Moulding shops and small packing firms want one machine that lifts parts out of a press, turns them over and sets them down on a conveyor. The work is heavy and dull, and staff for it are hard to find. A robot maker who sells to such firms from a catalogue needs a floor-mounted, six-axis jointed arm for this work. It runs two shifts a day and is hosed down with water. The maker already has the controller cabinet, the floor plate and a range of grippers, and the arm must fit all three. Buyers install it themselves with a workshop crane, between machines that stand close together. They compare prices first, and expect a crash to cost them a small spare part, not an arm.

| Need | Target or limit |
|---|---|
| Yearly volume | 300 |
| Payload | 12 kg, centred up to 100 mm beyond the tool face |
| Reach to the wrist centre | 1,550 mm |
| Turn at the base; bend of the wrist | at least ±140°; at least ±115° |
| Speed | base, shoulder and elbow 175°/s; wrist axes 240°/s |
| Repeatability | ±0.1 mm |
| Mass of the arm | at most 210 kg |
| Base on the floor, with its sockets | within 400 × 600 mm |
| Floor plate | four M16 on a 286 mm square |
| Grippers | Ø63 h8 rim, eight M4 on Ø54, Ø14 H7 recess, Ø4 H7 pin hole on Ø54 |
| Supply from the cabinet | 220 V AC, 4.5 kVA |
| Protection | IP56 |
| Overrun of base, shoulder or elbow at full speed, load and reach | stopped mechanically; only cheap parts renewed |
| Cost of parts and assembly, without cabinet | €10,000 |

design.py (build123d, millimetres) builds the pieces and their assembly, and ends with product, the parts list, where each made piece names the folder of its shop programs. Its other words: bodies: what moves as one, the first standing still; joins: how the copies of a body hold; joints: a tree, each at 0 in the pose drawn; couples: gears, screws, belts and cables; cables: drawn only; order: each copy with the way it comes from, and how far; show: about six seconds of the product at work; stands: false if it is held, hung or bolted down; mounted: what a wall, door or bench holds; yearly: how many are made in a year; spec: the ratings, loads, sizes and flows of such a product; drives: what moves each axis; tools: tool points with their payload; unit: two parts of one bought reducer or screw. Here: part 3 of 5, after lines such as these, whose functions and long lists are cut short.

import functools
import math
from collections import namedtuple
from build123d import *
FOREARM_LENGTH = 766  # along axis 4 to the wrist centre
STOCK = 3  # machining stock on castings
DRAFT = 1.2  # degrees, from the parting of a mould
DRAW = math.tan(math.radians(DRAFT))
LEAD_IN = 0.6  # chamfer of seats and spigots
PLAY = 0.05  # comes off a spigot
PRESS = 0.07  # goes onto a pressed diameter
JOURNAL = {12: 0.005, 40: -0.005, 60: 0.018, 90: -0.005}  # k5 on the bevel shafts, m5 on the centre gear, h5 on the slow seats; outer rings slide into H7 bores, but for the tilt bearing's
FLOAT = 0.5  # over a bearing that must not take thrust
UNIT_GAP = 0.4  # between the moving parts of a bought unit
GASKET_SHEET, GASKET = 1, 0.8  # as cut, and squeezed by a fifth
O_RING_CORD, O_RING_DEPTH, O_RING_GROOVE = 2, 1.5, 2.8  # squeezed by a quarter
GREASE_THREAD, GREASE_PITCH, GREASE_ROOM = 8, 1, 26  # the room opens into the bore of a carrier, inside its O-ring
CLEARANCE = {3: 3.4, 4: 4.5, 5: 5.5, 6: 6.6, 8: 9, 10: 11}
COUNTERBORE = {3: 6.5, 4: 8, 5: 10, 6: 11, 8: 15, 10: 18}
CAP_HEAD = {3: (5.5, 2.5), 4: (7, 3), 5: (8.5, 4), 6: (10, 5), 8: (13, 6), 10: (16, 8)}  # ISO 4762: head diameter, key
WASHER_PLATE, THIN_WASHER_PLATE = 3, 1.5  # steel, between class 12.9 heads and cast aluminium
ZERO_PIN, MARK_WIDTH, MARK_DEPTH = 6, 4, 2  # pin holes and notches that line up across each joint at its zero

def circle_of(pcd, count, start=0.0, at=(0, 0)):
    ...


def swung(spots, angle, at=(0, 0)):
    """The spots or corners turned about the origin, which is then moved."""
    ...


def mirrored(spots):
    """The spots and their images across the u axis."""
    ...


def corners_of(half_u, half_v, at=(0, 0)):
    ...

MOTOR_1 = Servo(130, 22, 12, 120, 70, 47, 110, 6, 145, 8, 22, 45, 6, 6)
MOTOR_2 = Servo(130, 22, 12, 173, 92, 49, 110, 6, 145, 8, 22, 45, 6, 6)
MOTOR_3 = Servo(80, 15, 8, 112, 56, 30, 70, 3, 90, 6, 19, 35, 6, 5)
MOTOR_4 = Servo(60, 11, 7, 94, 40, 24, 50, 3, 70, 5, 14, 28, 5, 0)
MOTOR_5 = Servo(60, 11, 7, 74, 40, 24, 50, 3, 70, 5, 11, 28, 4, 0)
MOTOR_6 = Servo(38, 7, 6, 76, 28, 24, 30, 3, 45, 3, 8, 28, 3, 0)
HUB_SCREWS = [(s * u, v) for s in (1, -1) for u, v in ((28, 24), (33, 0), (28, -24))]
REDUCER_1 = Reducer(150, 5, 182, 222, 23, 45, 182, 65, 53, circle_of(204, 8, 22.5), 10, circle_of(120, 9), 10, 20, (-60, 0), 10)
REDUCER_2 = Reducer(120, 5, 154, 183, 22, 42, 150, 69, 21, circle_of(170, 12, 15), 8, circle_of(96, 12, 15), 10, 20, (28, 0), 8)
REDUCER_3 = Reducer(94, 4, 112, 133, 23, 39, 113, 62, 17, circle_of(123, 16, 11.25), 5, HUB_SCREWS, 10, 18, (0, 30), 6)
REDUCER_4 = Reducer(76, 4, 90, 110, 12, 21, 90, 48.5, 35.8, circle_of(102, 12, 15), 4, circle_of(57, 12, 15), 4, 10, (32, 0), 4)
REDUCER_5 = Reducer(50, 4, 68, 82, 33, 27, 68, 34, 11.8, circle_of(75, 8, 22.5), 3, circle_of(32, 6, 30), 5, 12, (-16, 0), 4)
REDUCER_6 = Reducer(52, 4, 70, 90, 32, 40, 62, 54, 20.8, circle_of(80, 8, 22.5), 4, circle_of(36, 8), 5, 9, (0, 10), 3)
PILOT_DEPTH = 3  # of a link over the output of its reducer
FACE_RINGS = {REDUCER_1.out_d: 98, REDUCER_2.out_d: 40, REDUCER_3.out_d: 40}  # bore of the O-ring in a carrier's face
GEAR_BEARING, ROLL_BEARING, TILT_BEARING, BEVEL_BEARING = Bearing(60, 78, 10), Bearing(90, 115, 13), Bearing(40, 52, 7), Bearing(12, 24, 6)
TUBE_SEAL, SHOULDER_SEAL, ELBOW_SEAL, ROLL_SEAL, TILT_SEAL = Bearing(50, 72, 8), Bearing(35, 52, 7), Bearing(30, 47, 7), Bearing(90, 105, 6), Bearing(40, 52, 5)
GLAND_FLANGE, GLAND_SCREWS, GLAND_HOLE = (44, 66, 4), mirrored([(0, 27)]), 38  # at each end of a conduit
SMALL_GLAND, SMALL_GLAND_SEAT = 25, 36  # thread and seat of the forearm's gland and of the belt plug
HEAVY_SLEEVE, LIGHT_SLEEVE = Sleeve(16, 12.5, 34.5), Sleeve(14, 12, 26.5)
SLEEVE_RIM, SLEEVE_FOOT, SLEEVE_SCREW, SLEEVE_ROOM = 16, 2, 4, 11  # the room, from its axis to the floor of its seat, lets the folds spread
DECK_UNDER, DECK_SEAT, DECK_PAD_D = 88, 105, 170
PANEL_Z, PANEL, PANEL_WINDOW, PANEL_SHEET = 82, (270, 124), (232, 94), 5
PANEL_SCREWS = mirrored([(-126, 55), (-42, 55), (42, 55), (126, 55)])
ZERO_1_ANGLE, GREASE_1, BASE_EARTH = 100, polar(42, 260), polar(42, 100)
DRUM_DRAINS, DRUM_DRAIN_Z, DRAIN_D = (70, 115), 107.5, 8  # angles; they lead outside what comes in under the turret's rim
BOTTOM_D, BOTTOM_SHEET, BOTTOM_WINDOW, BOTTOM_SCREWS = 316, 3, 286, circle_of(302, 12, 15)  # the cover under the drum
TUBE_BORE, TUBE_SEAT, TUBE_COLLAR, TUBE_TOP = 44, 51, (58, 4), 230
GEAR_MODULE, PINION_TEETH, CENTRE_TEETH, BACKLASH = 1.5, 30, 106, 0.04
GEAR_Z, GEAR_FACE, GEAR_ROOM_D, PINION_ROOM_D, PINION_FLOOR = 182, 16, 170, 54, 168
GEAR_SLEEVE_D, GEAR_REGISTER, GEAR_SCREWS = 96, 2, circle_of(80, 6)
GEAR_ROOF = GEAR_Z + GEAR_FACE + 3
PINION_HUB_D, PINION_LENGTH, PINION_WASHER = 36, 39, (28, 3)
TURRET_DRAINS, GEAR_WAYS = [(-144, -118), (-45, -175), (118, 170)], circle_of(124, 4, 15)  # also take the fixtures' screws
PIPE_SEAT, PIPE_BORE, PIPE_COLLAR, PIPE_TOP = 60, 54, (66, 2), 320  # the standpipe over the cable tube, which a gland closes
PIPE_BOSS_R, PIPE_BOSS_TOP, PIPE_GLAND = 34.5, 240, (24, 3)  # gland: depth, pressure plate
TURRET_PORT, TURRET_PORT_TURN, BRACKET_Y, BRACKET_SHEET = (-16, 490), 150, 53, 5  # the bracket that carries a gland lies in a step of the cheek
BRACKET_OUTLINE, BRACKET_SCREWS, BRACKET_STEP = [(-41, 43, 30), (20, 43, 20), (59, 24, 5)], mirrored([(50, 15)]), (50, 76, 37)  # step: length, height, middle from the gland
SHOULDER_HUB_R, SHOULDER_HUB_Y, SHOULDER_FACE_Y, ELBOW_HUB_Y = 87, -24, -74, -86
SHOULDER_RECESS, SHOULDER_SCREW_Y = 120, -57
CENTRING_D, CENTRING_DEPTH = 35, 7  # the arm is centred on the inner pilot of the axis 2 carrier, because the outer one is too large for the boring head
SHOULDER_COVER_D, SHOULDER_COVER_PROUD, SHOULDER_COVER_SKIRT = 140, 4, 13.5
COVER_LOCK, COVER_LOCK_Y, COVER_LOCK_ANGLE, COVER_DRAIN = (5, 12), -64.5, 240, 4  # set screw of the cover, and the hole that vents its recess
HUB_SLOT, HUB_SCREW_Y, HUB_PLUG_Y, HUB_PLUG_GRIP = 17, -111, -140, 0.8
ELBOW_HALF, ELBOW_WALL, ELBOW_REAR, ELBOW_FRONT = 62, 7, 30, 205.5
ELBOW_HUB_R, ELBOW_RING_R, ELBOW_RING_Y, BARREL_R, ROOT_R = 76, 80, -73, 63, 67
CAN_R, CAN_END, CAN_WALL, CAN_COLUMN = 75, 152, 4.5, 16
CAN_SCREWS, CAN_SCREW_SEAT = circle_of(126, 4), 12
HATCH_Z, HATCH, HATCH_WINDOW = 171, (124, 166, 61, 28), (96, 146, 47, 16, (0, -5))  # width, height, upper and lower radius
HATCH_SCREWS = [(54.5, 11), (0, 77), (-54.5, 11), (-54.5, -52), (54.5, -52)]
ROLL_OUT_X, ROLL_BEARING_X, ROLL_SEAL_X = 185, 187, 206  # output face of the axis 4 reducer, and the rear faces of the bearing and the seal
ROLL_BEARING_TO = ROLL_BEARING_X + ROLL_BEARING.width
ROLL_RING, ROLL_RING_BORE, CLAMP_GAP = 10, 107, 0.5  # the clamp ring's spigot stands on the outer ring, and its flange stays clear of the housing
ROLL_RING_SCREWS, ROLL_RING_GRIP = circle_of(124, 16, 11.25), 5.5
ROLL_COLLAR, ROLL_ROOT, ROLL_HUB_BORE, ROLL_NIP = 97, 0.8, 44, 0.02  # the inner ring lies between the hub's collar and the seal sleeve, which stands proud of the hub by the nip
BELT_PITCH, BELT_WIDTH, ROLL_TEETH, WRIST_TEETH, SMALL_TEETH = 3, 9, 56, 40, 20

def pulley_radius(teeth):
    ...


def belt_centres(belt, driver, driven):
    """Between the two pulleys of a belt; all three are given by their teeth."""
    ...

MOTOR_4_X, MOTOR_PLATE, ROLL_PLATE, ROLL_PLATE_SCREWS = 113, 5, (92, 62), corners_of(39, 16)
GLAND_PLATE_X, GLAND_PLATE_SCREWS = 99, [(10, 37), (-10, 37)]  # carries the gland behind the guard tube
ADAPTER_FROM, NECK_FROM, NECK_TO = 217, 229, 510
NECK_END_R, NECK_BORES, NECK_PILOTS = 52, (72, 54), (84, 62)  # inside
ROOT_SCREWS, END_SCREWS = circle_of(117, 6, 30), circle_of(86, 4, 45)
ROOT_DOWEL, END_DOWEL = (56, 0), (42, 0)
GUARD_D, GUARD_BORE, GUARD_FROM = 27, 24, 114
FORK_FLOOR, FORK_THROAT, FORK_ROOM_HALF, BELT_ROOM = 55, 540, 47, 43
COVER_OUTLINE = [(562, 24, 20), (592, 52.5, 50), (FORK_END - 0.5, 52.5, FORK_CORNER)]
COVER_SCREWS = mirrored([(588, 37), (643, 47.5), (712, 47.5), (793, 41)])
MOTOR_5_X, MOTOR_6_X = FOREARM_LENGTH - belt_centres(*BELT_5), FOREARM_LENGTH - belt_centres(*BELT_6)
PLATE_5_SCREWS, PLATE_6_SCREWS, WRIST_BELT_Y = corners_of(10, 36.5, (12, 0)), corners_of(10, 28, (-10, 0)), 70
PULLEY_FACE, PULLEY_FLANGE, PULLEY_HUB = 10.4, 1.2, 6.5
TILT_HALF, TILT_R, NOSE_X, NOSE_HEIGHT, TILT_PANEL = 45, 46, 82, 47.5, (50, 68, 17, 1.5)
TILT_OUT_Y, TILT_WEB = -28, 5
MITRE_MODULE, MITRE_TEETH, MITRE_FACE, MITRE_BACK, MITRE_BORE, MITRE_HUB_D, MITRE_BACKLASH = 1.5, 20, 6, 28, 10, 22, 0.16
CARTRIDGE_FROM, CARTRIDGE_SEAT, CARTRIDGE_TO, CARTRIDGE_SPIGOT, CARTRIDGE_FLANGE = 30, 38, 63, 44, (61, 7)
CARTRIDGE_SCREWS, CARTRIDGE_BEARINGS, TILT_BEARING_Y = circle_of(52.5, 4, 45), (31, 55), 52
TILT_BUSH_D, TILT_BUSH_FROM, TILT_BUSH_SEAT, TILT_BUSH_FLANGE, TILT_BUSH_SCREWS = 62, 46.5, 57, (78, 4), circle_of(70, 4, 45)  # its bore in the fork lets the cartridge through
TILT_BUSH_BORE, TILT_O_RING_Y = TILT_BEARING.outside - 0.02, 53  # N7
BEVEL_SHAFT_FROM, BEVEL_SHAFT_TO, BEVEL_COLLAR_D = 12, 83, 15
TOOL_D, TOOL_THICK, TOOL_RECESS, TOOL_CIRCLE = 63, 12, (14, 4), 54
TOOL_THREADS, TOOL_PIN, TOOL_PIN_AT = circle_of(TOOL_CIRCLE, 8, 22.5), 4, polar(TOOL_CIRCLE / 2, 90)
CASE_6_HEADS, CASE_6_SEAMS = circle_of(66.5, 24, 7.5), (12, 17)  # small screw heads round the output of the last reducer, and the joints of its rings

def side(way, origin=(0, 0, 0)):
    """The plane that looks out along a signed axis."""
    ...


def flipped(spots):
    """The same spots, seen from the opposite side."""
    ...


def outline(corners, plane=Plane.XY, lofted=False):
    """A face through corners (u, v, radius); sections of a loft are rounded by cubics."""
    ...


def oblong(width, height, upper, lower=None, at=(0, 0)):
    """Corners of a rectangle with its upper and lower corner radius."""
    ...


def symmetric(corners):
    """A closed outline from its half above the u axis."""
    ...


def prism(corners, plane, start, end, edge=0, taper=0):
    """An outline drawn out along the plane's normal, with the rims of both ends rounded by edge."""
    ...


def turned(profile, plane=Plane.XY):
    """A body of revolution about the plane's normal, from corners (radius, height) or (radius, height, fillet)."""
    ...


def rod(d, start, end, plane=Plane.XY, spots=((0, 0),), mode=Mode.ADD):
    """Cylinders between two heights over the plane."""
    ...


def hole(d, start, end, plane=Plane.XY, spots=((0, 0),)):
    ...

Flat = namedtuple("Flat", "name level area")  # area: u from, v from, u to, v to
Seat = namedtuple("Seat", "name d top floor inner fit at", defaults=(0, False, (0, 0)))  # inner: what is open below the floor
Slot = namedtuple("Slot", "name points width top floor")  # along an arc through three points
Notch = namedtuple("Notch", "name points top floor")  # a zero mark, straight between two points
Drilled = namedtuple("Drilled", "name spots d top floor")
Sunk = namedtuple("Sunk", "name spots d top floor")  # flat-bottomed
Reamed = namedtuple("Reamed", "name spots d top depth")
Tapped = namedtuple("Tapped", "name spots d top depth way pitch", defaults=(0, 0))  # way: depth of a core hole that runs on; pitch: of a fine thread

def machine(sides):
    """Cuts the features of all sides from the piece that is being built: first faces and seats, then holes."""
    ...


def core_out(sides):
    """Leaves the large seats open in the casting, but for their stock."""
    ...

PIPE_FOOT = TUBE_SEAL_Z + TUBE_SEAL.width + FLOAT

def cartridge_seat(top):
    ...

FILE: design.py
TILT_SIDES = {
    "far side": (side("+Y"), [
        *cartridge_seat(TILT_HALF),
        Seat("gear room", CARTRIDGE_SPIGOT, CARTRIDGE_SEAT, TILT_OUT_Y + TILT_WEB, 0, True),
        Drilled("axis 5 screws", flipped(REDUCER_5.threads), CLEARANCE[5], TILT_OUT_Y + TILT_WEB, TILT_OUT_Y - 5),
        Notch("axis 6 zero mark", [(NOSE_X + n, 0) for n in (-8, 6)], TILT_HALF, TILT_HALF - MARK_DEPTH)]),
    "near side": (side("-Y"), [
        Seat("reducer room", REDUCER_5.front_d + 2, TILT_HALF, -TILT_OUT_Y + PILOT_DEPTH),
        Seat("output pilot", REDUCER_5.out_d, -TILT_OUT_Y + PILOT_DEPTH, -TILT_OUT_Y, 0, True),
        Reamed("axis 5 dowel", [REDUCER_5.dowel], REDUCER_5.dowel_d, -TILT_OUT_Y, TILT_WEB)]),
    "top": (side("+Z"), [Notch("axis 5 zero mark", [(0, TILT_HALF + n) for n in (-14, 0)], NOSE_HEIGHT, TILT_R - MARK_DEPTH)]),
    "nose": (side("+X"), [
        Flat("nose face", NOSE_X, (-TILT_HALF, -NOSE_HEIGHT, TILT_HALF, NOSE_HEIGHT)),
        *cartridge_seat(NOSE_X),
        Seat("cartridge pilot", CARTRIDGE_SPIGOT, CARTRIDGE_SEAT, CARTRIDGE_FROM - 1, CARTRIDGE_SPIGOT - 2 * STOCK, True),
        Tapped("reducer screws", REDUCER_6.holes, 4, NOSE_X, 10)])}


@functools.cache
def tilt_skin():
    """Drafted both ways from its middle plane, where the mould parts."""
    draft = TILT_HALF * DRAW
    profile = symmetric([(-TILT_R - draft / 2, TILT_R + draft / 2, TILT_R - 1), (NOSE_X + STOCK + 12, NOSE_HEIGHT + 0.5 + draft / 2, 0)])
    with BuildPart() as housing:
        add([prism(profile, Plane.XZ, 0, way * TILT_HALF, taper=DRAFT) for way in (1, -1)])
        fillet(housing.edges().filter_by(lambda e: abs(e.center().Y) > TILT_HALF - 1 and e.center().X < NOSE_X), 8)
        nose = [(NOSE_X + STOCK - draft - 0.2, y, 0) for y in (TILT_HALF + 5, -TILT_HALF - 5)]
        add(prism([nose[0], (NOSE_X + STOCK, 0, 0), nose[1], (2 * NOSE_X, -NOSE_X, 0), (2 * NOSE_X, NOSE_X, 0)], Plane.XY, -NOSE_X, NOSE_X), mode=Mode.SUBTRACT)
        x0, x1, half, depth = TILT_PANEL
        for plane in (side("+Y"), side("-Y")):
            add(prism(symmetric([(x0, half, 3), (x1, half, 3)]), plane, TILT_HALF + 0.5, TILT_HALF - depth, taper=20), mode=Mode.SUBTRACT)
    return housing.part


@functools.cache
def tilt_casting():
    with BuildPart() as housing:
        add(tilt_skin())
        core_out(TILT_SIDES)
        hole(CARTRIDGE_SPIGOT - 2 * STOCK - 2, 0, NOSE_X, side("+X"))
        hole(CARTRIDGE_SPIGOT - 2 * STOCK, CARTRIDGE_FROM - 1, NOSE_X, side("+X"))
    return housing.part


def make_tilt_housing():
    with BuildPart() as tilt:
        add(tilt_casting())
        machine(TILT_SIDES)
    return tilt.part


# ================================================================ turned pieces: profiles are (radius, height)
def broken(profile, *corners):
    """The profile with a lead-in chamfer at the numbered corners."""
    out = []
    for k, point in enumerate(profile):
        here = Vector(*point)
        cut = [here + (Vector(*profile[n % len(profile)]) - here).normalized() * LEAD_IN for n in (k - 1, k + 1)]
        out += [(p.X, p.Y) for p in cut] if k in corners else [point]
    return out


def seal_cone(d, end):
    """Leads a lip seal onto a shaft of that diameter, DIN 3760: two corners that rise to the shaft's end."""
    drop = 1.8 if d > 40 else 1.5
    return [(d / 2, end - round(drop / math.tan(math.radians(20)))), (d / 2 - drop, end)]


def journal(bearing):
    return (bearing.bore + JOURNAL[bearing.bore]) / 2


def involute_gap(teeth):
    """One gap of a spur gear, centred half a pitch from the x axis."""
    pitch_r = GEAR_MODULE * teeth / 2
    base_r, root_r, tip_r = pitch_r * math.cos(math.radians(20)), pitch_r - 1.25 * GEAR_MODULE, pitch_r + GEAR_MODULE + 0.2
    inv = lambda r: math.tan(a := math.acos(min(base_r / r, 1))) - a
    half_tooth = lambda r: (math.pi * GEAR_MODULE / 2 - BACKLASH) / (2 * pitch_r) + inv(pitch_r) - inv(r)
    radii = [root_r, max(base_r, root_r + 0.5), pitch_r, tip_r]
    flanks = [[Vector(r * math.cos(t), r * math.sin(t)) for r in radii for t in [turn + way * half_tooth(r)]] for turn, way in ((0, 1), (2 * math.pi / teeth, -1))]
    edges = [Edge.make_line(flanks[0][k], flanks[1][k]) for k in (0, -1)]
    edges += [edge for f in flanks for edge in (Edge.make_line(*f[:2]), Edge.make_three_point_arc(*f[1:]))]
    return Face(Wire(edges))


def cut_teeth(teeth, start, end):
    gap = Solid.extrude(Pos(0, 0, start) * involute_gap(teeth), (0, 0, end - start))
    add([gap.rotate(Axis.Z, 360 * k / teeth) for k in range(teeth)], mode=Mode.SUBTRACT)


def keyway_top(bore, key):
    """From the axis to the floor of a hub's keyway, DIN 6885."""
    return bore / 2 + {3: 1.4, 4: 1.8, 5: 2.3, 6: 2.8}[key]


def cut_keyway(bore, key, start, end):
    with Locations((0, 0, min(start, end))):
        Box(keyway_top(bore, key), key, abs(end - start), align=(Align.MIN, Align.CENTER, Align.MIN), mode=Mode.SUBTRACT)


GEAR_HUB_TOP = GEAR_ROOF - GEAR_Z + GEAR_BEARING.width
CENTRE_GEAR_R, PINION_R = (GEAR_MODULE * (teeth + 2) / 2 for teeth in (CENTRE_TEETH, PINION_TEETH))
CENTRE_GEAR_PROFILE = broken([
    (GEAR_SLEEVE_D / 2, 0), (CENTRE_GEAR_R, 0), (CENTRE_GEAR_R, GEAR_FACE), (GEAR_BEARING.bore / 2 + 2.5, GEAR_FACE), (GEAR_BEARING.bore / 2 + 2.5, GEAR_ROOF - GEAR_Z),
    (journal(GEAR_BEARING), GEAR_ROOF - GEAR_Z), (journal(GEAR_BEARING), GEAR_HUB_TOP - 0.5), (REDUCER_1.bore / 2, GEAR_HUB_TOP - 0.5), (REDUCER_1.bore / 2, GEAR_REGISTER),
    (GEAR_SLEEVE_D / 2, GEAR_REGISTER)], 0, 3, 6)
CENTRE_GEAR_SIDES = {"web": (side("+Z"), [Drilled("grease ways", GEAR_WAYS, DRAIN_D, GEAR_FACE, 0)]), "top": (side("+Z"), [
    Drilled("screws", GEAR_SCREWS, CLEARANCE[5], GEAR_FACE, 0), Sunk("screw heads", GEAR_SCREWS, COUNTERBORE[5], GEAR_FACE, GEAR_FACE - 6)])}


def make_centre_gear():
    with BuildPart() as gear:
        add(turned(CENTRE_GEAR_PROFILE))
        machine(CENTRE_GEAR_SIDES)
        cut_teeth(CENTRE_TEETH, 0, GEAR_FACE)
    return gear.part


PINION_FACE = GEAR_FACE + 2
PINION_PROFILE = broken([(MOTOR_1.shaft_d / 2, 0), (PINION_R, 0), (PINION_R, PINION_FACE), (PINION_HUB_D / 2, PINION_FACE), (PINION_HUB_D / 2, PINION_LENGTH), (MOTOR_1.shaft_d / 2, PINION_LENGTH)], 3, 4, 5)


def make_pinion():
    with BuildPart() as pinion:
        add(turned(PINION_PROFILE))
        cut_keyway(MOTOR_1.shaft_d, MOTOR_1.key, 0, PINION_LENGTH)
        cut_teeth(PINION_TEETH, 0, PINION_FACE)
    return pinion.part


TUBE_LENGTH = TUBE_TOP - DECK_UNDER
CABLE_TUBE_PROFILE = broken([
    (TUBE_BORE / 2, -TUBE_COLLAR[1]), (TUBE_COLLAR[0] / 2, -TUBE_COLLAR[1]), (TUBE_COLLAR[0] / 2, 0), ((TUBE_SEAT + PRESS) / 2, 0), ((TUBE_SEAT + PRESS) / 2, 15),
    (TUBE_SEAL.bore / 2, 17), *seal_cone(TUBE_SEAL.bore, TUBE_LENGTH), (TUBE_BORE / 2, TUBE_LENGTH)], 0, 8)


def make_cable_tube():
    with BuildPart() as tube:
        add(turned(CABLE_TUBE_PROFILE))
    return tube.part


STANDPIPE_PROFILE = broken([
    (PIPE_BORE / 2, PIPE_FOOT), (PIPE_COLLAR[0] / 2, PIPE_FOOT), (PIPE_COLLAR[0] / 2, PIPE_FOOT + PIPE_COLLAR[1]), ((PIPE_SEAT + PRESS) / 2, PIPE_FOOT + PIPE_COLLAR[1]),
    ((PIPE_SEAT + PRESS) / 2, PIPE_BOSS_TOP), (PIPE_SEAT / 2 - 0.5, PIPE_BOSS_TOP + 2), (PIPE_SEAT / 2 - 0.5, PIPE_TOP), (PIPE_BORE / 2, PIPE_TOP)], 6, 7)


def make_standpipe():
    with BuildPart() as pipe:
        add(turned(STANDPIPE_PROFILE))
    return pipe.part


def ring_groove(d, middle, depth=O_RING_DEPTH, width=O_RING_GROOVE):
    """For an O-ring that seals in a bore of that diameter."""
    return [(r, middle + way * width / 2) for r, way in ((d / 2 - depth, -1), (d, -1), (d, 1), (d / 2 - depth, 1))]


SHOULDER_COVER_BORE, SHOULDER_COVER_LIP = SHOULDER_RECESS - 7, (3, 2.6)  # the rim is bevelled underneath, for a blade to lift it
SHOULDER_COVER_PROFILE = broken([
    (0, SHOULDER_COVER_PROUD), (SHOULDER_COVER_D / 2, SHOULDER_COVER_PROUD), (SHOULDER_COVER_D / 2, SHOULDER_COVER_LIP[1]), (SHOULDER_COVER_D / 2 - SHOULDER_COVER_LIP[0], 0),
    (SHOULDER_RECESS / 2 - PLAY, 0), (SHOULDER_RECESS / 2 - PLAY, -SHOULDER_COVER_SKIRT), (SHOULDER_COVER_BORE / 2, -SHOULDER_COVER_SKIRT), (SHOULDER_COVER_BORE / 2, -1), (0, -1)], 1, 5)
COVER_RING_AT, COVER_RING_DEPTH, COVER_RING_BORE, COVER_LOCK_DEPTH = -3.6, 1.7, 116, 1.5  # the O-ring is squeezed by 15 per cent
SHOULDER_COVER_GROOVES = [ring_groove(SHOULDER_RECESS, COVER_RING_AT, COVER_RING_DEPTH), ring_groove(SHOULDER_RECESS, SHOULDER_FACE_Y - COVER_LOCK_Y, COVER_LOCK_DEPTH, COVER_LOCK[0] + 0.2)]


def make_shoulder_cover():
    """An O-ring seals it, and a set screw in the hub's rim stands in its second groove and holds it."""
    with BuildPart() as cover:
        add(turned(SHOULDER_COVER_PROFILE))
        add([turned(groove) for groove in SHOULDER_COVER_GROOVES], mode=Mode.SUBTRACT)
    return cover.part


CENTRING_R = (CENTRING_D - 0.01) / 2  # h6
CENTRING_RING_PROFILE = broken([(GREASE_ROOM / 2, -CENTRING_DEPTH), (CENTRING_R, -CENTRING_DEPTH), (CENTRING_R, CENTRING_DEPTH), (GREASE_ROOM / 2, CENTRING_DEPTH)], 1, 2)


def make_centring_ring():
    """Half in the lower arm and half in the axis 2 carrier."""
    with BuildPart() as ring:
        add(turned(CENTRING_RING_PROFILE))
    return ring.part


HUB_HEADS_Y = HUB_SCREW_Y - WASHER_PLATE - REDUCER_3.thread
HUB_PLUG_HEIGHT = HUB_HEADS_Y - HUB_PLUG_Y


def make_hub_plug():
    """A soft, tapered plug that closes one screw recess of the elbow hub, and stands on the screw heads."""
    path = Edge.make_three_point_arc(*HUB_SCREWS[:3])
    with BuildPart() as plug:
        with BuildSketch():
            SlotArc(path, HUB_SLOT + HUB_PLUG_GRIP - 2 * HUB_PLUG_HEIGHT * math.tan(math.radians(2)))
        extrude(amount=HUB_PLUG_HEIGHT, dir=(0, 0, 1), taper=-2)
        with BuildSketch():
            SlotArc(path, HUB_SLOT - 4)
        extrude(amount=HUB_PLUG_HEIGHT - 3, dir=(0, 0, 1), taper=1, mode=Mode.SUBTRACT)
    return plug.part


ROLL_SLEEVE_BORE = REDUCER_4.out_d
ROLL_HUB_PROFILE = broken([
    (REDUCER_4.out_d / 2, ROLL_OUT_X - PILOT_DEPTH), (ROLL_COLLAR / 2, ROLL_OUT_X - PILOT_DEPTH), (ROLL_COLLAR / 2, ROLL_BEARING_X), (journal(ROLL_BEARING), ROLL_BEARING_X),
    (journal(ROLL_BEARING), ROLL_BEARING_TO - FLOAT), ((ROLL_SLEEVE_BORE - PLAY) / 2, ROLL_BEARING_TO - FLOAT), ((ROLL_SLEEVE_BORE - PLAY) / 2, ADAPTER_FROM),
    (ROLL_HUB_BORE / 2, ADAPTER_FROM), (ROLL_HUB_BORE / 2, ROLL_OUT_X), (REDUCER_4.out_d / 2, ROLL_OUT_X)], 0, 4, 6, 7)
ROLL_HUB_SIDES = {"front": (side("+Z"), [
    Drilled("reducer screws", REDUCER_4.threads, CLEARANCE[4], ADAPTER_FROM, ROLL_OUT_X - 1),
    Reamed("reducer dowel", [REDUCER_4.dowel], REDUCER_4.dowel_d, ADAPTER_FROM, ADAPTER_FROM - ROLL_OUT_X)])}


def make_roll_hub():
    """Carries the inner ring of the bearing on which the forearm hangs."""
    with BuildPart() as hub:
        add(turned(ROLL_HUB_PROFILE))
        fillet(hub.edges().filter_by(GeomType.CIRCLE).filter_by_position(Axis.Z, ROLL_BEARING_X - 0.1, ROLL_BEARING_X + 0.1).sort_by(SortBy.RADIUS)[0], ROLL_ROOT)
        machine(ROLL_HUB_SIDES)
    return hub.part


SLEEVE_END = ADAPTER_FROM + ROLL_NIP
SEAL_SLEEVE_PROFILE = broken([
    (ROLL_SLEEVE_BORE / 2, ROLL_BEARING_TO), (ROLL_COLLAR / 2, ROLL_BEARING_TO), (ROLL_COLLAR / 2, ROLL_SEAL_X - 1), (ROLL_SEAL.bore / 2, ROLL_SEAL_X - 1),
    *seal_cone(ROLL_SEAL.bore, SLEEVE_END), (ROLL_SLEEVE_BORE / 2, SLEEVE_END)], 0, 3)


def make_seal_sleeve():
    """Clamps the roll bearing's inner ring, and is the seal's track. Its length is ground to suit the bearing that it goes with."""
    with BuildPart() as sleeve:
        add(turned(SEAL_SLEEVE_PROFILE))
    return sleeve.part


ROLL_RING_FROM = ELBOW_FRONT + CLAMP_GAP
ROLL_RING_TO, ROLL_RING_SEAT, ROLL_O_RING_X = ROLL_RING_FROM + ROLL_RING, ROLL_RING_FROM + ROLL_RING_GRIP, ROLL_BEARING_TO + 3
CLAMP_RING_PROFILE = broken([
    (ROLL_RING_BORE / 2, ROLL_BEARING_TO), (ROLL_BEARING.outside / 2 - PLAY, ROLL_BEARING_TO), (ROLL_BEARING.outside / 2 - PLAY, ROLL_RING_FROM), (ROOT_R, ROLL_RING_FROM),
    (ROOT_R, ROLL_RING_TO), (ROLL_SEAL.outside / 2, ROLL_RING_TO), (ROLL_SEAL.outside / 2, ROLL_SEAL_X), (ROLL_COLLAR / 2 + 1, ROLL_SEAL_X),
    (ROLL_COLLAR / 2 + 1, ROLL_BEARING_TO + 1), (ROLL_RING_BORE / 2, ROLL_BEARING_TO + 1)], 1, 5)
CLAMP_RING_GROOVE = ring_groove(ROLL_BEARING.outside, ROLL_O_RING_X)
CLAMP_RING_SIDES = {"front": (side("+Z"), [
    Drilled("screws", ROLL_RING_SCREWS, CLEARANCE[4], ROLL_RING_TO, ROLL_RING_FROM),
    Sunk("screw heads", ROLL_RING_SCREWS, COUNTERBORE[4], ROLL_RING_TO, ROLL_RING_SEAT),
    Notch("axis 4 zero mark", [(ROOT_R + n, 0) for n in (0, 4)], ROLL_RING_TO, ROLL_RING_FROM - 0.3)])}


def make_bearing_clamp_ring():
    """Presses the roll bearing's outer ring against its shoulder, and carries the lip seal of axis 4."""
    with BuildPart() as ring:
        add(turned(CLAMP_RING_PROFILE))
        add(turned(CLAMP_RING_GROOVE), mode=Mode.SUBTRACT)
        machine(CLAMP_RING_SIDES)
    return ring.part


GUARD_SEAT, GUARD_COLLAR, ADAPTER_SCREW_X = GUARD_D + 1, (GUARD_D + 6, 2), NECK_FROM - 2
ADAPTER_PROFILE = broken([  # its flat back lies on the roll hub, under the screws
    ((ROLL_HUB_BORE - PLAY) / 2, ADAPTER_FROM - 4), ((ROLL_HUB_BORE - PLAY) / 2, ADAPTER_FROM), (ROOT_R, ADAPTER_FROM), (ROOT_R, NECK_FROM),
    ((NECK_PILOTS[0] - PLAY) / 2, NECK_FROM), ((NECK_PILOTS[0] - PLAY) / 2, NECK_FROM + 3), (GUARD_SEAT / 2, NECK_FROM + 3), (GUARD_SEAT / 2, ADAPTER_FROM - 4)], 0, 3, 5, 6)
ADAPTER_SIDES = {"front": (side("+Z"), [
    Drilled("reducer screws", REDUCER_4.threads, CLEARANCE[4], ADAPTER_SCREW_X, ADAPTER_FROM),
    Sunk("screw heads", REDUCER_4.threads, COUNTERBORE[4], NECK_FROM + 3, ADAPTER_SCREW_X),
    Reamed("neck dowel", [ROOT_DOWEL], 5, NECK_FROM, 7),
    Reamed("reducer dowel", [REDUCER_4.dowel], REDUCER_4.dowel_d, NECK_FROM + 3, NECK_FROM + 3 - ADAPTER_FROM),
    Notch("axis 4 zero mark", [(ROOT_R + n, 0) for n in (0, 4)], NECK_FROM, ADAPTER_FROM - 0.3)]),
    "rim": (side("+Z"), [Tapped("neck screws", ROOT_SCREWS, 6, NECK_FROM, NECK_FROM - ADAPTER_FROM)])}


def make_forearm_adapter():
    with BuildPart() as adapter:
        add(turned(ADAPTER_PROFILE))
        machine(ADAPTER_SIDES)
    return adapter.part


GUARD_PROFILE = broken([
    (GUARD_BORE / 2, GUARD_FROM), (GUARD_D / 2, GUARD_FROM), (GUARD_D / 2, ADAPTER_FROM + 1), ((GUARD_SEAT + PRESS) / 2, ADAPTER_FROM + 3), ((GUARD_SEAT + PRESS) / 2, NECK_FROM + 3),
    (GUARD_COLLAR[0] / 2, NECK_FROM + 3), (GUARD_COLLAR[0] / 2, NECK_FROM + 3 + GUARD_COLLAR[1]), (GUARD_BORE / 2, NECK_FROM + 3 + GUARD_COLLAR[1])], 0, 7)


def make_guard_tube():
    with BuildPart() as tube:
        add(turned(GUARD_PROFILE))
    return tube.part


CIRCLIPS = {12: (11.5, 1, 1.1, 16)}  # DIN 471: groove, thickness, groove width, outside
CLIP_12_AT = CARTRIDGE_BEARINGS[1] + BEVEL_BEARING.width
FLANGE_TOP = CARTRIDGE_SEAT + CARTRIDGE_FLANGE[1]
CARTRIDGE_BORE_R = BEVEL_BEARING.outside / 2
CARTRIDGE_PROFILE = broken([
    (CARTRIDGE_BORE_R, CARTRIDGE_FROM), ((CARTRIDGE_SPIGOT - PLAY) / 2, CARTRIDGE_FROM), ((CARTRIDGE_SPIGOT - PLAY) / 2, CARTRIDGE_SEAT), (CARTRIDGE_FLANGE[0] / 2, CARTRIDGE_SEAT),
    (CARTRIDGE_FLANGE[0] / 2, FLANGE_TOP), (journal(TILT_BEARING), FLANGE_TOP),
    *seal_cone(2 * journal(TILT_BEARING), CARTRIDGE_TO), (CARTRIDGE_BORE_R, CARTRIDGE_TO), (CARTRIDGE_BORE_R, CARTRIDGE_BEARINGS[1]),
    (BEVEL_BEARING.outside / 2 - 1.5, CARTRIDGE_BEARINGS[1]), (BEVEL_BEARING.outside / 2 - 1.5, CARTRIDGE_BEARINGS[0] + BEVEL_BEARING.width),
    (CARTRIDGE_BORE_R, CARTRIDGE_BEARINGS[0] + BEVEL_BEARING.width)], 0, 1, 8)
CARTRIDGE_SIDES = {"top": (side("+Z"), [
    Drilled("screws", CARTRIDGE_SCREWS, CLEARANCE[4], FLANGE_TOP, CARTRIDGE_SEAT), Sunk("screw heads", CARTRIDGE_SCREWS, 7.4, FLANGE_TOP, FLANGE_TOP - 4)])}


def circlip_groove(shaft, at):
    groove, _, width, _ = CIRCLIPS[shaft]
    return [(groove / 2, at), (shaft, at), (shaft, at + width), (groove / 2, at + width)]


def make_bevel_cartridge():
    """Carries a mitre gear's shaft; the one on axis 5 is also the tilt housing's trunnion."""
    with BuildPart() as cartridge:
        add(turned(CARTRIDGE_PROFILE))
        machine(CARTRIDGE_SIDES)
    return cartridge.part


TILT_BUSH_TO = TILT_BUSH_SEAT + TILT_BUSH_FLANGE[1]
TILT_BUSH_PROFILE = broken([
    (TILT_BUSH_BORE / 2, TILT_BUSH_FROM), ((TILT_BUSH_D - PLAY) / 2, TILT_BUSH_FROM), ((TILT_BUSH_D - PLAY) / 2, TILT_BUSH_SEAT), (TILT_BUSH_FLANGE[0] / 2, TILT_BUSH_SEAT),
    (TILT_BUSH_FLANGE[0] / 2, TILT_BUSH_TO), (TILT_BEARING.outside / 2 - 1.5, TILT_BUSH_TO), (TILT_BEARING.outside / 2 - 1.5, TILT_BEARING_Y + TILT_BEARING.width),
    (TILT_BUSH_BORE / 2, TILT_BEARING_Y + TILT_BEARING.width)], 0, 1)
TILT_BUSH_GROOVE = ring_groove(TILT_BUSH_D, TILT_O_RING_Y)
TILT_BUSH_SIDES = {"flange": (side("+Z"), [Drilled("screws", TILT_BUSH_SCREWS, CLEARANCE[3], TILT_BUSH_TO, TILT_BUSH_SEAT)])}


def make_tilt_bearing_bush():
    """Closes the far cheek: it holds the lip seal of axis 5 and, behind that, the support bearing, whose inner ring floats on the trunnion."""
    with BuildPart() as bush:
        add(turned(TILT_BUSH_PROFILE))
        add(turned(TILT_BUSH_GROOVE), mode=Mode.SUBTRACT)
        machine(TILT_BUSH_SIDES)
    return bush.part


PULLEY_FROM = WRIST_BELT_Y - PULLEY_FACE / 2 - PULLEY_FLANGE
BEVEL_SHAFT_PROFILE = broken([
    (0, BEVEL_SHAFT_FROM), (MITRE_BORE / 2, BEVEL_SHAFT_FROM), (MITRE_BORE / 2, MITRE_BACK), (BEVEL_COLLAR_D / 2, MITRE_BACK), (BEVEL_COLLAR_D / 2, CARTRIDGE_BEARINGS[0]),
    (journal(BEVEL_BEARING), CARTRIDGE_BEARINGS[0]), (journal(BEVEL_BEARING), PULLEY_FROM), (MOTOR_5.shaft_d / 2, PULLEY_FROM), (MOTOR_5.shaft_d / 2, BEVEL_SHAFT_TO), (0, BEVEL_SHAFT_TO)], 1, 8)
BEVEL_KEYS = [(MITRE_BORE, 3, 10, 1.8, 20), (MOTOR_5.shaft_d, 4, 10, 2.5, 71)]  # shaft, width, length, depth, middle; DIN 6885 A


def make_bevel_shaft():
    with BuildPart() as shaft:
        add(turned(BEVEL_SHAFT_PROFILE))
        add(turned(circlip_groove(BEVEL_BEARING.bore, CLIP_12_AT)), mode=Mode.SUBTRACT)
        for d, width, length, depth, middle in BEVEL_KEYS:
            with BuildSketch(side("+X", (d / 2 - depth, 0, middle))):
                SlotOverall(length, width, rotation=90)
            extrude(amount=depth, mode=Mode.SUBTRACT)
    return shaft.part


def stop_sleeve_profile(sleeve):
    return [(CLEARANCE[SLEEVE_SCREW] / 2, 0), (SLEEVE_RIM / 2, 0), (SLEEVE_RIM / 2, sleeve.length), (sleeve.bore / 2, sleeve.length),
            (sleeve.bore / 2, SLEEVE_FOOT), (CLEARANCE[SLEEVE_SCREW] / 2, SLEEVE_FOOT)]

def stop_sleeve_waist(sleeve):
    """What is turned away between the rims of a thin sleeve."""
    return [ring_groove(SLEEVE_RIM, sleeve.length / 2, (SLEEVE_RIM - sleeve.d) / 2, sleeve.length - 3)] * (sleeve.d < SLEEVE_RIM)


def stop_sleeve(sleeve):
    with BuildPart() as cup:
        add(turned(stop_sleeve_profile(sleeve)))
        for waist in stop_sleeve_waist(sleeve):
            add(turned(waist), mode=Mode.SUBTRACT)
    return cup.part


def make_stop_sleeve():
    return stop_sleeve(HEAVY_SLEEVE)


def make_elbow_stop_sleeve():
    return stop_sleeve(LIGHT_SLEEVE)


TOOL_OUT_X = NOSE_X + REDUCER_6.seat  # output face of the axis 6 reducer
TOOL_PROFILE = broken([
    (0, 0), (REDUCER_6.out_d / 2, 0), (REDUCER_6.out_d / 2, -PILOT_DEPTH), (TOOL_D / 2, -PILOT_DEPTH), (TOOL_D / 2, TOOL_THICK),
    (TOOL_RECESS[0] / 2, TOOL_THICK), (TOOL_RECESS[0] / 2, TOOL_THICK - TOOL_RECESS[1]), (0, TOOL_THICK - TOOL_RECESS[1])], 2, 4, 5)
TOOL_SIDES = {
    "face": (side("+Z"), [
        Drilled("reducer screws", REDUCER_6.threads, CLEARANCE[5], TOOL_THICK, 0),
        Sunk("screw heads", REDUCER_6.threads, 9, TOOL_THICK, TOOL_THICK - 7),
        Tapped("tool screws", TOOL_THREADS, 4, TOOL_THICK, 7),
        Reamed("tool pin", [TOOL_PIN_AT], TOOL_PIN, TOOL_THICK, 6),
        Tapped("jacking thread", [(0, 0)], 4, TOOL_THICK - TOOL_RECESS[1], TOOL_THICK - TOOL_RECESS[1])]),
    "back": (side("-Z"), [
        Reamed("axis 6 dowel", [REDUCER_6.dowel], REDUCER_6.dowel_d, 0, 4),
        Notch("axis 6 zero mark", [(TOOL_D / 2 + n, 0) for n in (0.5, 4)], PILOT_DEPTH, -4)])}


def make_tool_flange():
    with BuildPart() as flange:
        add(turned(TOOL_PROFILE))
        machine(TOOL_SIDES)
    return flange.part


# ================================================================ flat pieces: outline, openings as outlines, round holes (d, spots), tapped holes (d, spots)
Blank = namedtuple("Blank", "thickness corners openings holes threads")  # corners: a polygon, a diameter or a Slot
SLOT_TRAVEL = 4  # of a motor plate, to tension its belt


def slots(spots, screw, along_u):
    size = (CLEARANCE[screw] + SLOT_TRAVEL, CLEARANCE[screw])
    return [oblong(*(size if along_u else size[::-1]), CLEARANCE[screw] / 2 - 0.05, at=spot) for spot in spots]


Socket = namedtuple("Socket", "at flange window screws")
POWER_SOCKET, SIGNAL_SOCKET = Socket((-16, 28.5), (140, 43), (112, 35), (65, 16)), Socket((-16, -28.5), (93, 43), (66, 35), (41.5, 16))
AIR_INLET, GREASE_INLET, EARTH_STUD, BATTERY_AT, BATTERY = (-104, 0), (-104, 30), (48, 0), (86, 0), (58, 52, 20)
BATTERY_SCREWS = mirrored([(BATTERY_AT[0], BATTERY[1] / 2 + 5)])
SOCKET_SCREWS = [corners_of(*s.screws, s.at) for s in (POWER_SOCKET, SIGNAL_SOCKET)]
MOTOR_60_SCREWS = circle_of(MOTOR_5.pcd, 4, 45)
CONNECTOR_PLATE = Blank(PANEL_SHEET, oblong(*PANEL, 8), [oblong(*s.window, 3, at=s.at) for s in (POWER_SOCKET, SIGNAL_SOCKET)],
                        [(CLEARANCE[5], PANEL_SCREWS), (6, [BATTERY_AT])], [(4, [*SOCKET_SCREWS[0], *SOCKET_SCREWS[1], *BATTERY_SCREWS]), (5, [EARTH_STUD]), (14, [AIR_INLET, GREASE_INLET])])
ROLL_MOTOR_PLATE = Blank(MOTOR_PLATE, oblong(*ROLL_PLATE, 4), slots(ROLL_PLATE_SCREWS, 5, False), [(MOTOR_4.pilot + 0.2, [(0, 0)])], [(5, MOTOR_60_SCREWS)])
TILT_MOTOR_PLATE = Blank(MOTOR_PLATE, symmetric([(-31, 30, 4), (-8, 30, 2), (-8, 42.5, 4), (31, 42.5, 4)]), slots(PLATE_5_SCREWS, 4, True), [(MOTOR_5.pilot + 0.2, [(0, 0)])], [(5, MOTOR_60_SCREWS)])
FLANGE_MOTOR_PLATE = Blank(MOTOR_PLATE, symmetric([(-29, 34, 4), (10, 34, 4), (22, 21, 4)]), slots(PLATE_6_SCREWS, 4, True), [(MOTOR_6.pilot + 0.2, [(0, 0)])], [(3, circle_of(MOTOR_6.pcd, 4, 45))])
HARNESS_BRACKET = Blank(BRACKET_SHEET, symmetric(BRACKET_OUTLINE), [], [(CLEARANCE[6], BRACKET_SCREWS), (GLAND_HOLE, [(0, 0)])], [(5, swung(GLAND_SCREWS, -TURRET_PORT_TURN))])
SHOULDER_WASHER = Blank(WASHER_PLATE, SHOULDER_RECESS - 2, [], [(CLEARANCE[10], REDUCER_2.threads), (76, [(0, 0)])], [])
HUB_WASHER = Blank(WASHER_PLATE, Slot("outline", HUB_SCREWS[:3], HUB_SLOT - 0.4, 0, 0), [], [(10.5, HUB_SCREWS[:3])], [])
TILT_WASHER = Blank(THIN_WASHER_PLATE, CARTRIDGE_SPIGOT - 2, [], [(CLEARANCE[5], REDUCER_5.threads), (21, [(0, 0)])], [])
GLAND_PLATE = Blank(MOTOR_PLATE, oblong(36, 62, 4, 12, (0, 12)), [], [(CLEARANCE[5], GLAND_PLATE_SCREWS)], [(SMALL_GLAND, [(0, 0)])])
PANEL_GASKET = Blank(GASKET_SHEET, oblong(*PANEL, 8), [oblong(*PANEL_WINDOW, 12)], [(CLEARANCE[5], PANEL_SCREWS)], [])
BASE_COVER = Blank(BOTTOM_SHEET, BOTTOM_D, [], [(CLEARANCE[5], BOTTOM_SCREWS)], [])
BASE_GASKET = Blank(GASKET_SHEET, BOTTOM_D, [], [(CLEARANCE[5], BOTTOM_SCREWS), (BOTTOM_WINDOW, [(0, 0)])], [])
HATCH_GASKET = Blank(GASKET_SHEET, oblong(*HATCH), [oblong(*HATCH_WINDOW)], [(CLEARANCE[5], HATCH_SCREWS)], [])
CAN_GASKET = Blank(GASKET_SHEET, 2 * CAN_R + 1, [[(u, v, 20) for u, v in corners_of(56, 56)]], [(CLEARANCE[6], CAN_SCREWS)], [])
COVER_GASKET = Blank(GASKET_SHEET, symmetric(COVER_OUTLINE), [symmetric([(MOTOR_5_X - 33, 32, 5), (MOTOR_5_X - 12, 32, 2), (MOTOR_5_X - 12, BELT_ROOM, 3), (FOREARM_LENGTH + 41, BELT_ROOM, 40)])],
                     [(CLEARANCE[4], COVER_SCREWS)], [])


def flat_piece(blank):
    with BuildPart() as sheet:
        with BuildSketch():
            if isinstance(blank.corners, list):
                add(outline(blank.corners))
            elif isinstance(blank.corners, Slot):
                SlotArc(Edge.make_three_point_arc(*blank.corners.points), blank.corners.width)
            else:
                Circle(blank.corners / 2)
            for opening in blank.openings:
                add(outline(opening), mode=Mode.SUBTRACT)
            for d, spots in blank.holes + blank.threads:
                with Locations(*spots):
                    Circle(d / 2, mode=Mode.SUBTRACT)
        extrude(amount=blank.thickness, dir=(0, 0, 1))
    return sheet.part


def make_connector_plate():
    return flat_piece(CONNECTOR_PLATE)


def make_roll_motor_plate():
    return flat_piece(ROLL_MOTOR_PLATE)


def make_tilt_motor_plate():
    return flat_piece(TILT_MOTOR_PLATE)


def make_flange_motor_plate():
    return flat_piece(FLANGE_MOTOR_PLATE)


def make_harness_bracket():
    return flat_piece(HARNESS_BRACKET)


def make_shoulder_washer():
    return flat_piece(SHOULDER_WASHER)


def make_hub_washer():
    return flat_piece(HUB_WASHER)


def make_tilt_washer():
    return flat_piece(TILT_WASHER)


def make_gland_plate():
    return flat_piece(GLAND_PLATE)


def make_panel_gasket():
    return flat_piece(PANEL_GASKET)


def make_base_cover():
    return flat_piece(BASE_COVER)


def make_base_gasket():
    return flat_piece(BASE_GASKET)


def make_elbow_gasket():
    return flat_piece(HATCH_GASKET)


def make_can_gasket():
    return flat_piece(CAN_GASKET)


def make_wrist_gasket():
    return flat_piece(COVER_GASKET)


# ================================================================ bought parts
Plug = namedtuple("Plug", "end way length d")
PLUGS = {  # keyed plugs of the power and brake lead, and of the encoder lead
    MOTOR_1: [Plug((-89, 0, -98), (-1, 0, 0), 30, 24), Plug((-59, 0, -143), (-1, 0, 0), 30, 20)],
    MOTOR_2: [Plug((-89, 0, -151), (-1, 0, 0), 30, 24), Plug((-70, 0, -197), (-1, 0, 0), 30, 20)],
    MOTOR_3: [Plug((45, v, -84), (0, 0, 1), 24, 13) for v in (9, -9)],
    MOTOR_4: [Plug((u, 35, -64), (0, 0, -1), 22, 12) for u in (16, 2)],
    MOTOR_5: [Plug((-21, 21, z), (-1, 1, 0), 14, 10) for z in (-80.5, -91.5)],
    MOTOR_6: [Plug((-6, 17, z), (-3, 5, 0), 12, 9) for z in (-82, -93)]}


def make_motor_case(motor):
    """A servo motor with brake and encoder; its face lies on z = 0 and its body below."""
    half, notch = motor.frame / 2, motor.notch
    with BuildPart() as case:
        with BuildSketch():
            RectangleRounded(motor.frame, motor.frame, motor.frame / 14)
            with Locations(*circle_of(motor.pcd, 4, 45)):
                Circle(CLEARANCE[motor.screw] / 2, mode=Mode.SUBTRACT)
        extrude(amount=-motor.flange)
        with BuildSketch(Plane.XY.offset(-motor.flange)):
            Rectangle(motor.frame, motor.frame)
            with Locations(*corners_of(half, half)):
                RectangleRounded(2 * notch, 2 * notch, CAP_HEAD[motor.screw][0] / 2, mode=Mode.SUBTRACT)
        extrude(amount=motor.flange - motor.body)
        cap, end, pilot = motor.cap_d / 2, -motor.body - motor.cap, motor.pilot / 2
        add(turned([(0, -motor.body), (cap, -motor.body), (cap, end, 3), (0, end)]))
        add(turned(broken([(0, 0), (pilot, 0), (pilot, motor.pilot_h), (0, motor.pilot_h)], 2)))
        for plug in PLUGS[motor]:
            rod(plug.d, -plug.length, 0, Plane(plug.end, z_dir=plug.way))
        hole(motor.shaft_d + 4 + 2 * UNIT_GAP, motor.pilot_h, -20)
    return case.part


def make_motor_shaft(motor):
    r, top = motor.shaft_d / 2, motor.shaft
    with BuildPart() as shaft:
        add(turned(broken([(0, -20 + UNIT_GAP), (r + 2, -20 + UNIT_GAP), (r + 2, motor.pilot_h + 2), (r, motor.pilot_h + 2), (r, top), (0, top)], 4)))
        with BuildSketch(side("+X", (r - 2, 0, top - 2 - top * 0.25))):
            SlotOverall(top * 0.5, motor.key, rotation=90)
        extrude(amount=keyway_top(motor.shaft_d, motor.key) - 0.3 - r + 2)
        if motor.end_screw:
            hole(motor.end_screw, top, top - 18)
    return shaft.part


def reducer_room(unit):
    """How deep the output reaches into the case."""
    return unit.length - 10 if unit.out_d > 90 else 20


def make_reducer_case(unit, sunk=0):
    """The output face lies on z = 0 and the unit above it; the inside is not drawn."""
    low, high = sorted((unit.head, unit.seat))
    out, room, bore = unit.out_d / 2 + UNIT_GAP, reducer_room(unit) + UNIT_GAP, input_diameter(unit) / 2 + UNIT_GAP
    profile = [(out, unit.proud), (unit.front_d / 2, unit.proud), (unit.front_d / 2, low), (unit.flange_d / 2, low), (unit.flange_d / 2, high),
               (unit.pilot_d / 2, high), (unit.pilot_d / 2, unit.length), (bore, unit.length), (bore, room), (out, room)]
    with BuildPart() as case:
        add(turned(broken(profile, 1, 3, 6)))
        hole(CLEARANCE[unit.screw], low, high, spots=unit.holes)
        if sunk:
            hole(CAP_HEAD[unit.screw][0] + 0.6, low, low + sunk, spots=unit.holes)
        if unit is REDUCER_6:
            rod(2.6, unit.proud + 1, unit.proud - 1.6, spots=CASE_6_HEADS)
            add([turned(ring_groove(unit.front_d, z, 0.4, 0.6)) for z in CASE_6_SEAMS], mode=Mode.SUBTRACT)
        if unit.out_d > 90:  # groove of the pilot's O-ring
            add(turned(ring_groove(unit.pilot_d, high + PILOT_RING)), mode=Mode.SUBTRACT)
    return case.part


PILOT_RING = 7.4  # from a reducer's flange


def input_diameter(unit):
    return {REDUCER_1.out_d: 70, REDUCER_2.out_d: SHOULDER_SEAL.bore, REDUCER_3.out_d: ELBOW_SEAL.bore, REDUCER_4.out_d: 35, REDUCER_5.out_d: 15, REDUCER_6.out_d: 20}[unit.out_d]


WAVE_COLLAR = (14, 20)  # where the input of a closed strain wave unit is held


def make_reducer_output(unit):
    with BuildPart() as output:
        add(turned(broken([(0, 0), (unit.out_d / 2, 0), (unit.out_d / 2, reducer_room(unit)), (0, reducer_room(unit))], 1)))
        hole(unit.thread, 0, unit.depth, spots=unit.threads)
        hole(unit.dowel_d, 0, 1.5 * unit.dowel_d, spots=[unit.dowel])
        if unit is REDUCER_1:
            hole(GREASE_THREAD, 0, unit.length, spots=[GREASE_1])
        if unit is REDUCER_2:
            hole(CENTRING_D, 0, CENTRING_DEPTH + FLOAT)
        if unit.out_d > 60:
            hole(unit.bore, 0, unit.length)
        else:
            hole(input_diameter(unit) + 4 + 2 * UNIT_GAP, WAVE_COLLAR[0] - UNIT_GAP, unit.length)
        if unit.out_d > 90:
            hole(input_diameter(unit) + 2 * UNIT_GAP, 30, unit.length)
            groove = FACE_RINGS[unit.out_d] + O_RING_CORD
            add(make_ring(groove - O_RING_GROOVE, groove + O_RING_GROOVE, O_RING_DEPTH), mode=Mode.SUBTRACT)
    return output.part


SLEEVE_TOP = GEAR_Z + GEAR_REGISTER - DECK_SEAT


def make_input_sleeve():
    """Axis 1: the hollow input, on which the centre gear sits."""
    bore, r, low = REDUCER_1.bore / 2, input_diameter(REDUCER_1) / 2, REDUCER_1.length + 2
    with BuildPart() as sleeve:
        add(turned(broken([(bore, 31), (r, 31), (r, low), (GEAR_SLEEVE_D / 2, low), (GEAR_SLEEVE_D / 2, SLEEVE_TOP), (bore, SLEEVE_TOP)], 4)))
        hole(5, SLEEVE_TOP, SLEEVE_TOP - 10, spots=GEAR_SCREWS)
    return sleeve.part


INPUT_WEB = 10  # of an input gear, under its draw screw


def make_input_gear(unit, motor, face):
    """Axes 2 and 3: sits on the keyed motor shaft, whose motor has its face at that height."""
    r, tip, end = input_diameter(unit) / 2, face - motor.shaft, face - motor.pilot_h - 2
    with BuildPart() as gear:
        add(turned(broken([(0, 31), *((radius, 31 - z) for radius, z in seal_cone(2 * r, 0)[::-1]), (r, end), (0, end)], 3)))
        hole(motor.shaft_d, tip - 1, end)
        cut_keyway(motor.shaft_d, motor.key, tip - 1, end)
        hole(CLEARANCE[motor.end_screw], 31, tip)
        hole(COUNTERBORE[motor.end_screw], 31, tip - INPUT_WEB)
    return gear.part


ROLL_INPUT_END, ROLL_INPUT_D, ROLL_INPUT_BORE, ROLL_INPUT_SCREWS = 54.5, 42, 29, circle_of(35.5, 6)


def make_roll_input():
    bore, r, low = ROLL_INPUT_BORE / 2, input_diameter(REDUCER_4) / 2, REDUCER_4.length + UNIT_GAP
    with BuildPart() as shaft:
        add(turned([(bore, 1), (r, 1), (r, low), (ROLL_INPUT_D / 2, low), (ROLL_INPUT_D / 2, ROLL_INPUT_END), (bore, ROLL_INPUT_END)]))
        hole(3, ROLL_INPUT_END, ROLL_INPUT_END - 6, spots=ROLL_INPUT_SCREWS)
    return shaft.part


def make_tilt_input():
    r, shaft_r, shoulder, top = input_diameter(REDUCER_5) / 2, MOTOR_5.shaft_d / 2, PULLEY_FROM + TILT_OUT_Y, BEVEL_SHAFT_TO + TILT_OUT_Y
    with BuildPart() as shaft:
        add(turned(broken([(0, WAVE_COLLAR[1]), (r, WAVE_COLLAR[1]), (r, shoulder), (shaft_r, shoulder), (shaft_r, top), (0, top)], 4)))
        rod(2 * r + 4, *WAVE_COLLAR)
        with BuildSketch(side("+X", (shaft_r - 2, 0, shoulder + 8))):
            SlotOverall(10, MOTOR_5.key, rotation=90)
        extrude(amount=3.5)
    return shaft.part


def make_flange_input():
    """Axis 6: the wave generator's hub, which slides onto the keyed bevel shaft."""
    start = TOOL_OUT_X - BEVEL_SHAFT_TO - 1
    with BuildPart() as hub:
        rod(input_diameter(REDUCER_6), WAVE_COLLAR[1], REDUCER_6.length + 3)
        rod(input_diameter(REDUCER_6) + 4, *WAVE_COLLAR)
        hole(MOTOR_5.shaft_d, start, REDUCER_6.length + 3)
        cut_keyway(MOTOR_5.shaft_d, MOTOR_5.key, start, REDUCER_6.length + 3)
    return hub.part


def pulley_hub(motor):
    return 18 if motor.shaft_d < 10 else 24


PULLEY_HALF = PULLEY_FACE / 2 + PULLEY_FLANGE
PULLEY_SCREW_Z = PULLEY_HALF + PULLEY_HUB / 2
BELT_LAND, BELT_BACK, BELT_TOOTH = 0.38, 0.8, (1, 0.4, 1.1)  # tooth: half width at root and tip, depth


def make_pulley(teeth, motor=None, flanged=True):
    """Teeth centred on z = 0; with a keyed hub above them, or hollow and bolted to the axis 4 input.
    Only a motor's pulley has flanges, so that the belt slides onto the driven one from the side."""
    r = pulley_radius(teeth) - BELT_LAND
    rim = 2 * r + (4 if flanged else -3)
    with BuildPart() as pulley:
        with BuildSketch(Plane.XY.offset(-PULLEY_FACE / 2)):
            Circle(r)
            with PolarLocations(r, teeth, start_angle=180 / teeth):
                Polygon((0.2, 1.2), (-1.3, 0.55), (-1.3, -0.55), (0.2, -1.2), align=None, mode=Mode.SUBTRACT)
        extrude(amount=PULLEY_FACE)
        rod(rim, PULLEY_FACE / 2, PULLEY_HALF)
        rod(rim, -PULLEY_FACE / 2, -PULLEY_HALF)
        if motor:
            rod(pulley_hub(motor), PULLEY_HALF, PULLEY_HALF + PULLEY_HUB)
            hole(motor.shaft_d, -20, 20)
            cut_keyway(motor.shaft_d, motor.key, -20, 20)
            hole(4, 0, pulley_hub(motor), side("-X", (0, 0, PULLEY_SCREW_Z)))
        else:
            hole(ROLL_INPUT_BORE, -20, 20)
            hole(ROLL_INPUT_D, -PULLEY_HALF, 2 - PULLEY_HALF)
            hole(CLEARANCE[3], -20, 20, spots=ROLL_INPUT_SCREWS)
    return pulley.part


def make_belt(teeth, driver, driven):
    """Round the driven pulley at the origin and the motor's pulley on the -x axis."""
    large, small, centres = pulley_radius(driven), pulley_radius(driver), belt_centres(teeth, driver, driven)
    wrap = math.pi / 2 + math.asin((large - small) / centres)
    span = centres * math.sin(wrap)

    def point(s, h):
        """On the upper half: s along the pitch line from the x axis, h outside it."""
        run = min(max(s - large * wrap, 0), span)
        turn = min(s / large, wrap) + max(s - large * wrap - span, 0) / small
        r = large + (small - large) * run / span + h
        return r * math.cos(turn) - centres * run / span, r * math.sin(turn)

    root, tip, depth = BELT_TOOTH
    inside = [point((k + 0.5) * BELT_PITCH + u, -BELT_LAND - h) for k in range(teeth // 2) for u, h in ((-root, 0), (-tip, depth), (tip, depth), (root, 0))]
    (a, b), (c, d) = (mirrored([point(s, BELT_BACK)]) for s in (large * wrap, large * wrap + span))
    with BuildPart() as belt:
        with BuildSketch():
            with BuildLine():
                ThreePointArc(b, (large + BELT_BACK, 0), a)
                Line(a, c)
                ThreePointArc(c, (-centres - small - BELT_BACK, 0), d)
                Line(d, b)
            make_face()
            add(Face(Wire.make_polygon(inside + flipped(inside[::-1]))), mode=Mode.SUBTRACT)
        extrude(amount=BELT_WIDTH / 2, both=True)
    return belt.part


MITRE_SCREW_Z = MITRE_BACK - 4


def make_mitre_gear():
    """The pitch cone's apex is the origin."""
    cone = MITRE_MODULE * MITRE_TEETH / math.sqrt(2)  # also the radius of the back cone's spur gear
    inner, base_r = 1 - MITRE_FACE / cone, cone * math.cos(math.radians(20))
    at = lambda h, f=1: (f * (cone + h) / math.sqrt(2), f * (cone - h) / math.sqrt(2))
    inv = lambda r: math.tan(a := math.acos(min(base_r / r, 1))) - a
    half_gap = lambda h: math.pi / MITRE_TEETH - math.sqrt(2) * ((math.pi * MITRE_MODULE / 2 - MITRE_BACKLASH) / (2 * cone) + inv(cone) - inv(cone + h))
    heights = [k * MITRE_MODULE for k in (-1.25, -0.8, -0.3, 0.3, 1.2)]
    spots = [(h, -half_gap(h)) for h in heights[::-1]] + [(h, half_gap(h)) for h in heights]
    rays = [Vector(at(h)[0] * math.cos(t), at(h)[0] * math.sin(t), at(h)[1]) for h, t in spots]
    heel = [p * (1.1 * cone / p.dot(Vector(1, 0, 1).normalized())) for p in rays]
    walls = [[(0, 0, 0), a, b] for a, b in zip(heel, heel[1:] + heel[:1])]
    gap = Solid(Shell([Face(Wire.make_polygon(points)) for points in (*walls, heel)])) & (Pos(0, 0, 5) * Solid.make_cylinder(30, 30))
    rim, toe = at(-2.5), at(-2.5, inner)
    with BuildPart() as gear:
        add(turned([(MITRE_BORE / 2, toe[1]), toe, at(MITRE_MODULE, inner), at(MITRE_MODULE), rim, (MITRE_HUB_D / 2, rim[1]), (MITRE_HUB_D / 2, MITRE_BACK), (MITRE_BORE / 2, MITRE_BACK)]))
        add([gap.rotate(Axis.Z, 360 * (k + 0.5) / MITRE_TEETH) for k in range(MITRE_TEETH)], mode=Mode.SUBTRACT)
        cut_keyway(MITRE_BORE, 3, 0, MITRE_BACK)
        hole(4, 0, MITRE_HUB_D, side("-X", (0, 0, MITRE_SCREW_Z)))
    return gear.part


def make_ring(inside, outside, height):
    with BuildPart() as ring:
        rod(outside, 0, height)
        hole(inside, 0, height)
    return ring.part


def make_inner_ring(b, corner=0):
    r, out = b.bore / 2, (b.bore + 0.32 * (b.outside - b.bore)) / 2
    with BuildPart() as ring:
        add(turned([(r, 0, corner), (out, 0), (out, b.width), (r, b.width, corner)]))
    return ring.part


def make_outer_ring(b):
    """With the balls and the seals."""
    r, lip = (b.bore + 0.32 * (b.outside - b.bore)) / 2 + 0.1, b.outside / 2 - 0.16 * (b.outside - b.bore)
    with BuildPart() as ring:
        add(turned([(r, 0.3), (lip, 0.3), (lip, 0), (b.outside / 2, 0, 0.3), (b.outside / 2, b.width, 0.3), (lip, b.width), (lip, b.width - 0.3), (r, b.width - 0.3)]))
    return ring.part


def make_lip_seal(s):
    r, out = s.bore / 2, s.outside / 2
    with BuildPart() as seal:
        add(turned([(r + 1.5, 0), (out, 0), (out, s.width), (out - 1.6, s.width), (out - 1.6, 1.6), (r + 3, 1.6), (r + 2.5, s.width - 1), (r + 0.6, s.width - 1), (r, s.width - 2)]))
    return seal.part


def make_o_ring(bore):
    with BuildPart() as ring:
        Torus((bore + O_RING_CORD) / 2, O_RING_CORD / 2)
    return ring.part


def make_circlip(shaft):
    groove, thickness, _, outside = CIRCLIPS[shaft]
    with BuildPart() as clip:
        add(make_ring(groove, outside, thickness))
        with Locations((outside / 2, 0, 0)):
            Box(outside, shaft / 6, 10, mode=Mode.SUBTRACT)
    return clip.part


def make_key(width, length):
    with BuildPart() as key:
        with BuildSketch(side("+X")):
            SlotOverall(length, width, rotation=90)
        extrude(amount=width)
    return key.part


def make_dowel(d, length):
    with BuildPart() as pin:
        add(turned(broken([(0, 0), (d / 2, 0), (d / 2, length), (0, length)], 1, 2)))
    return pin.part
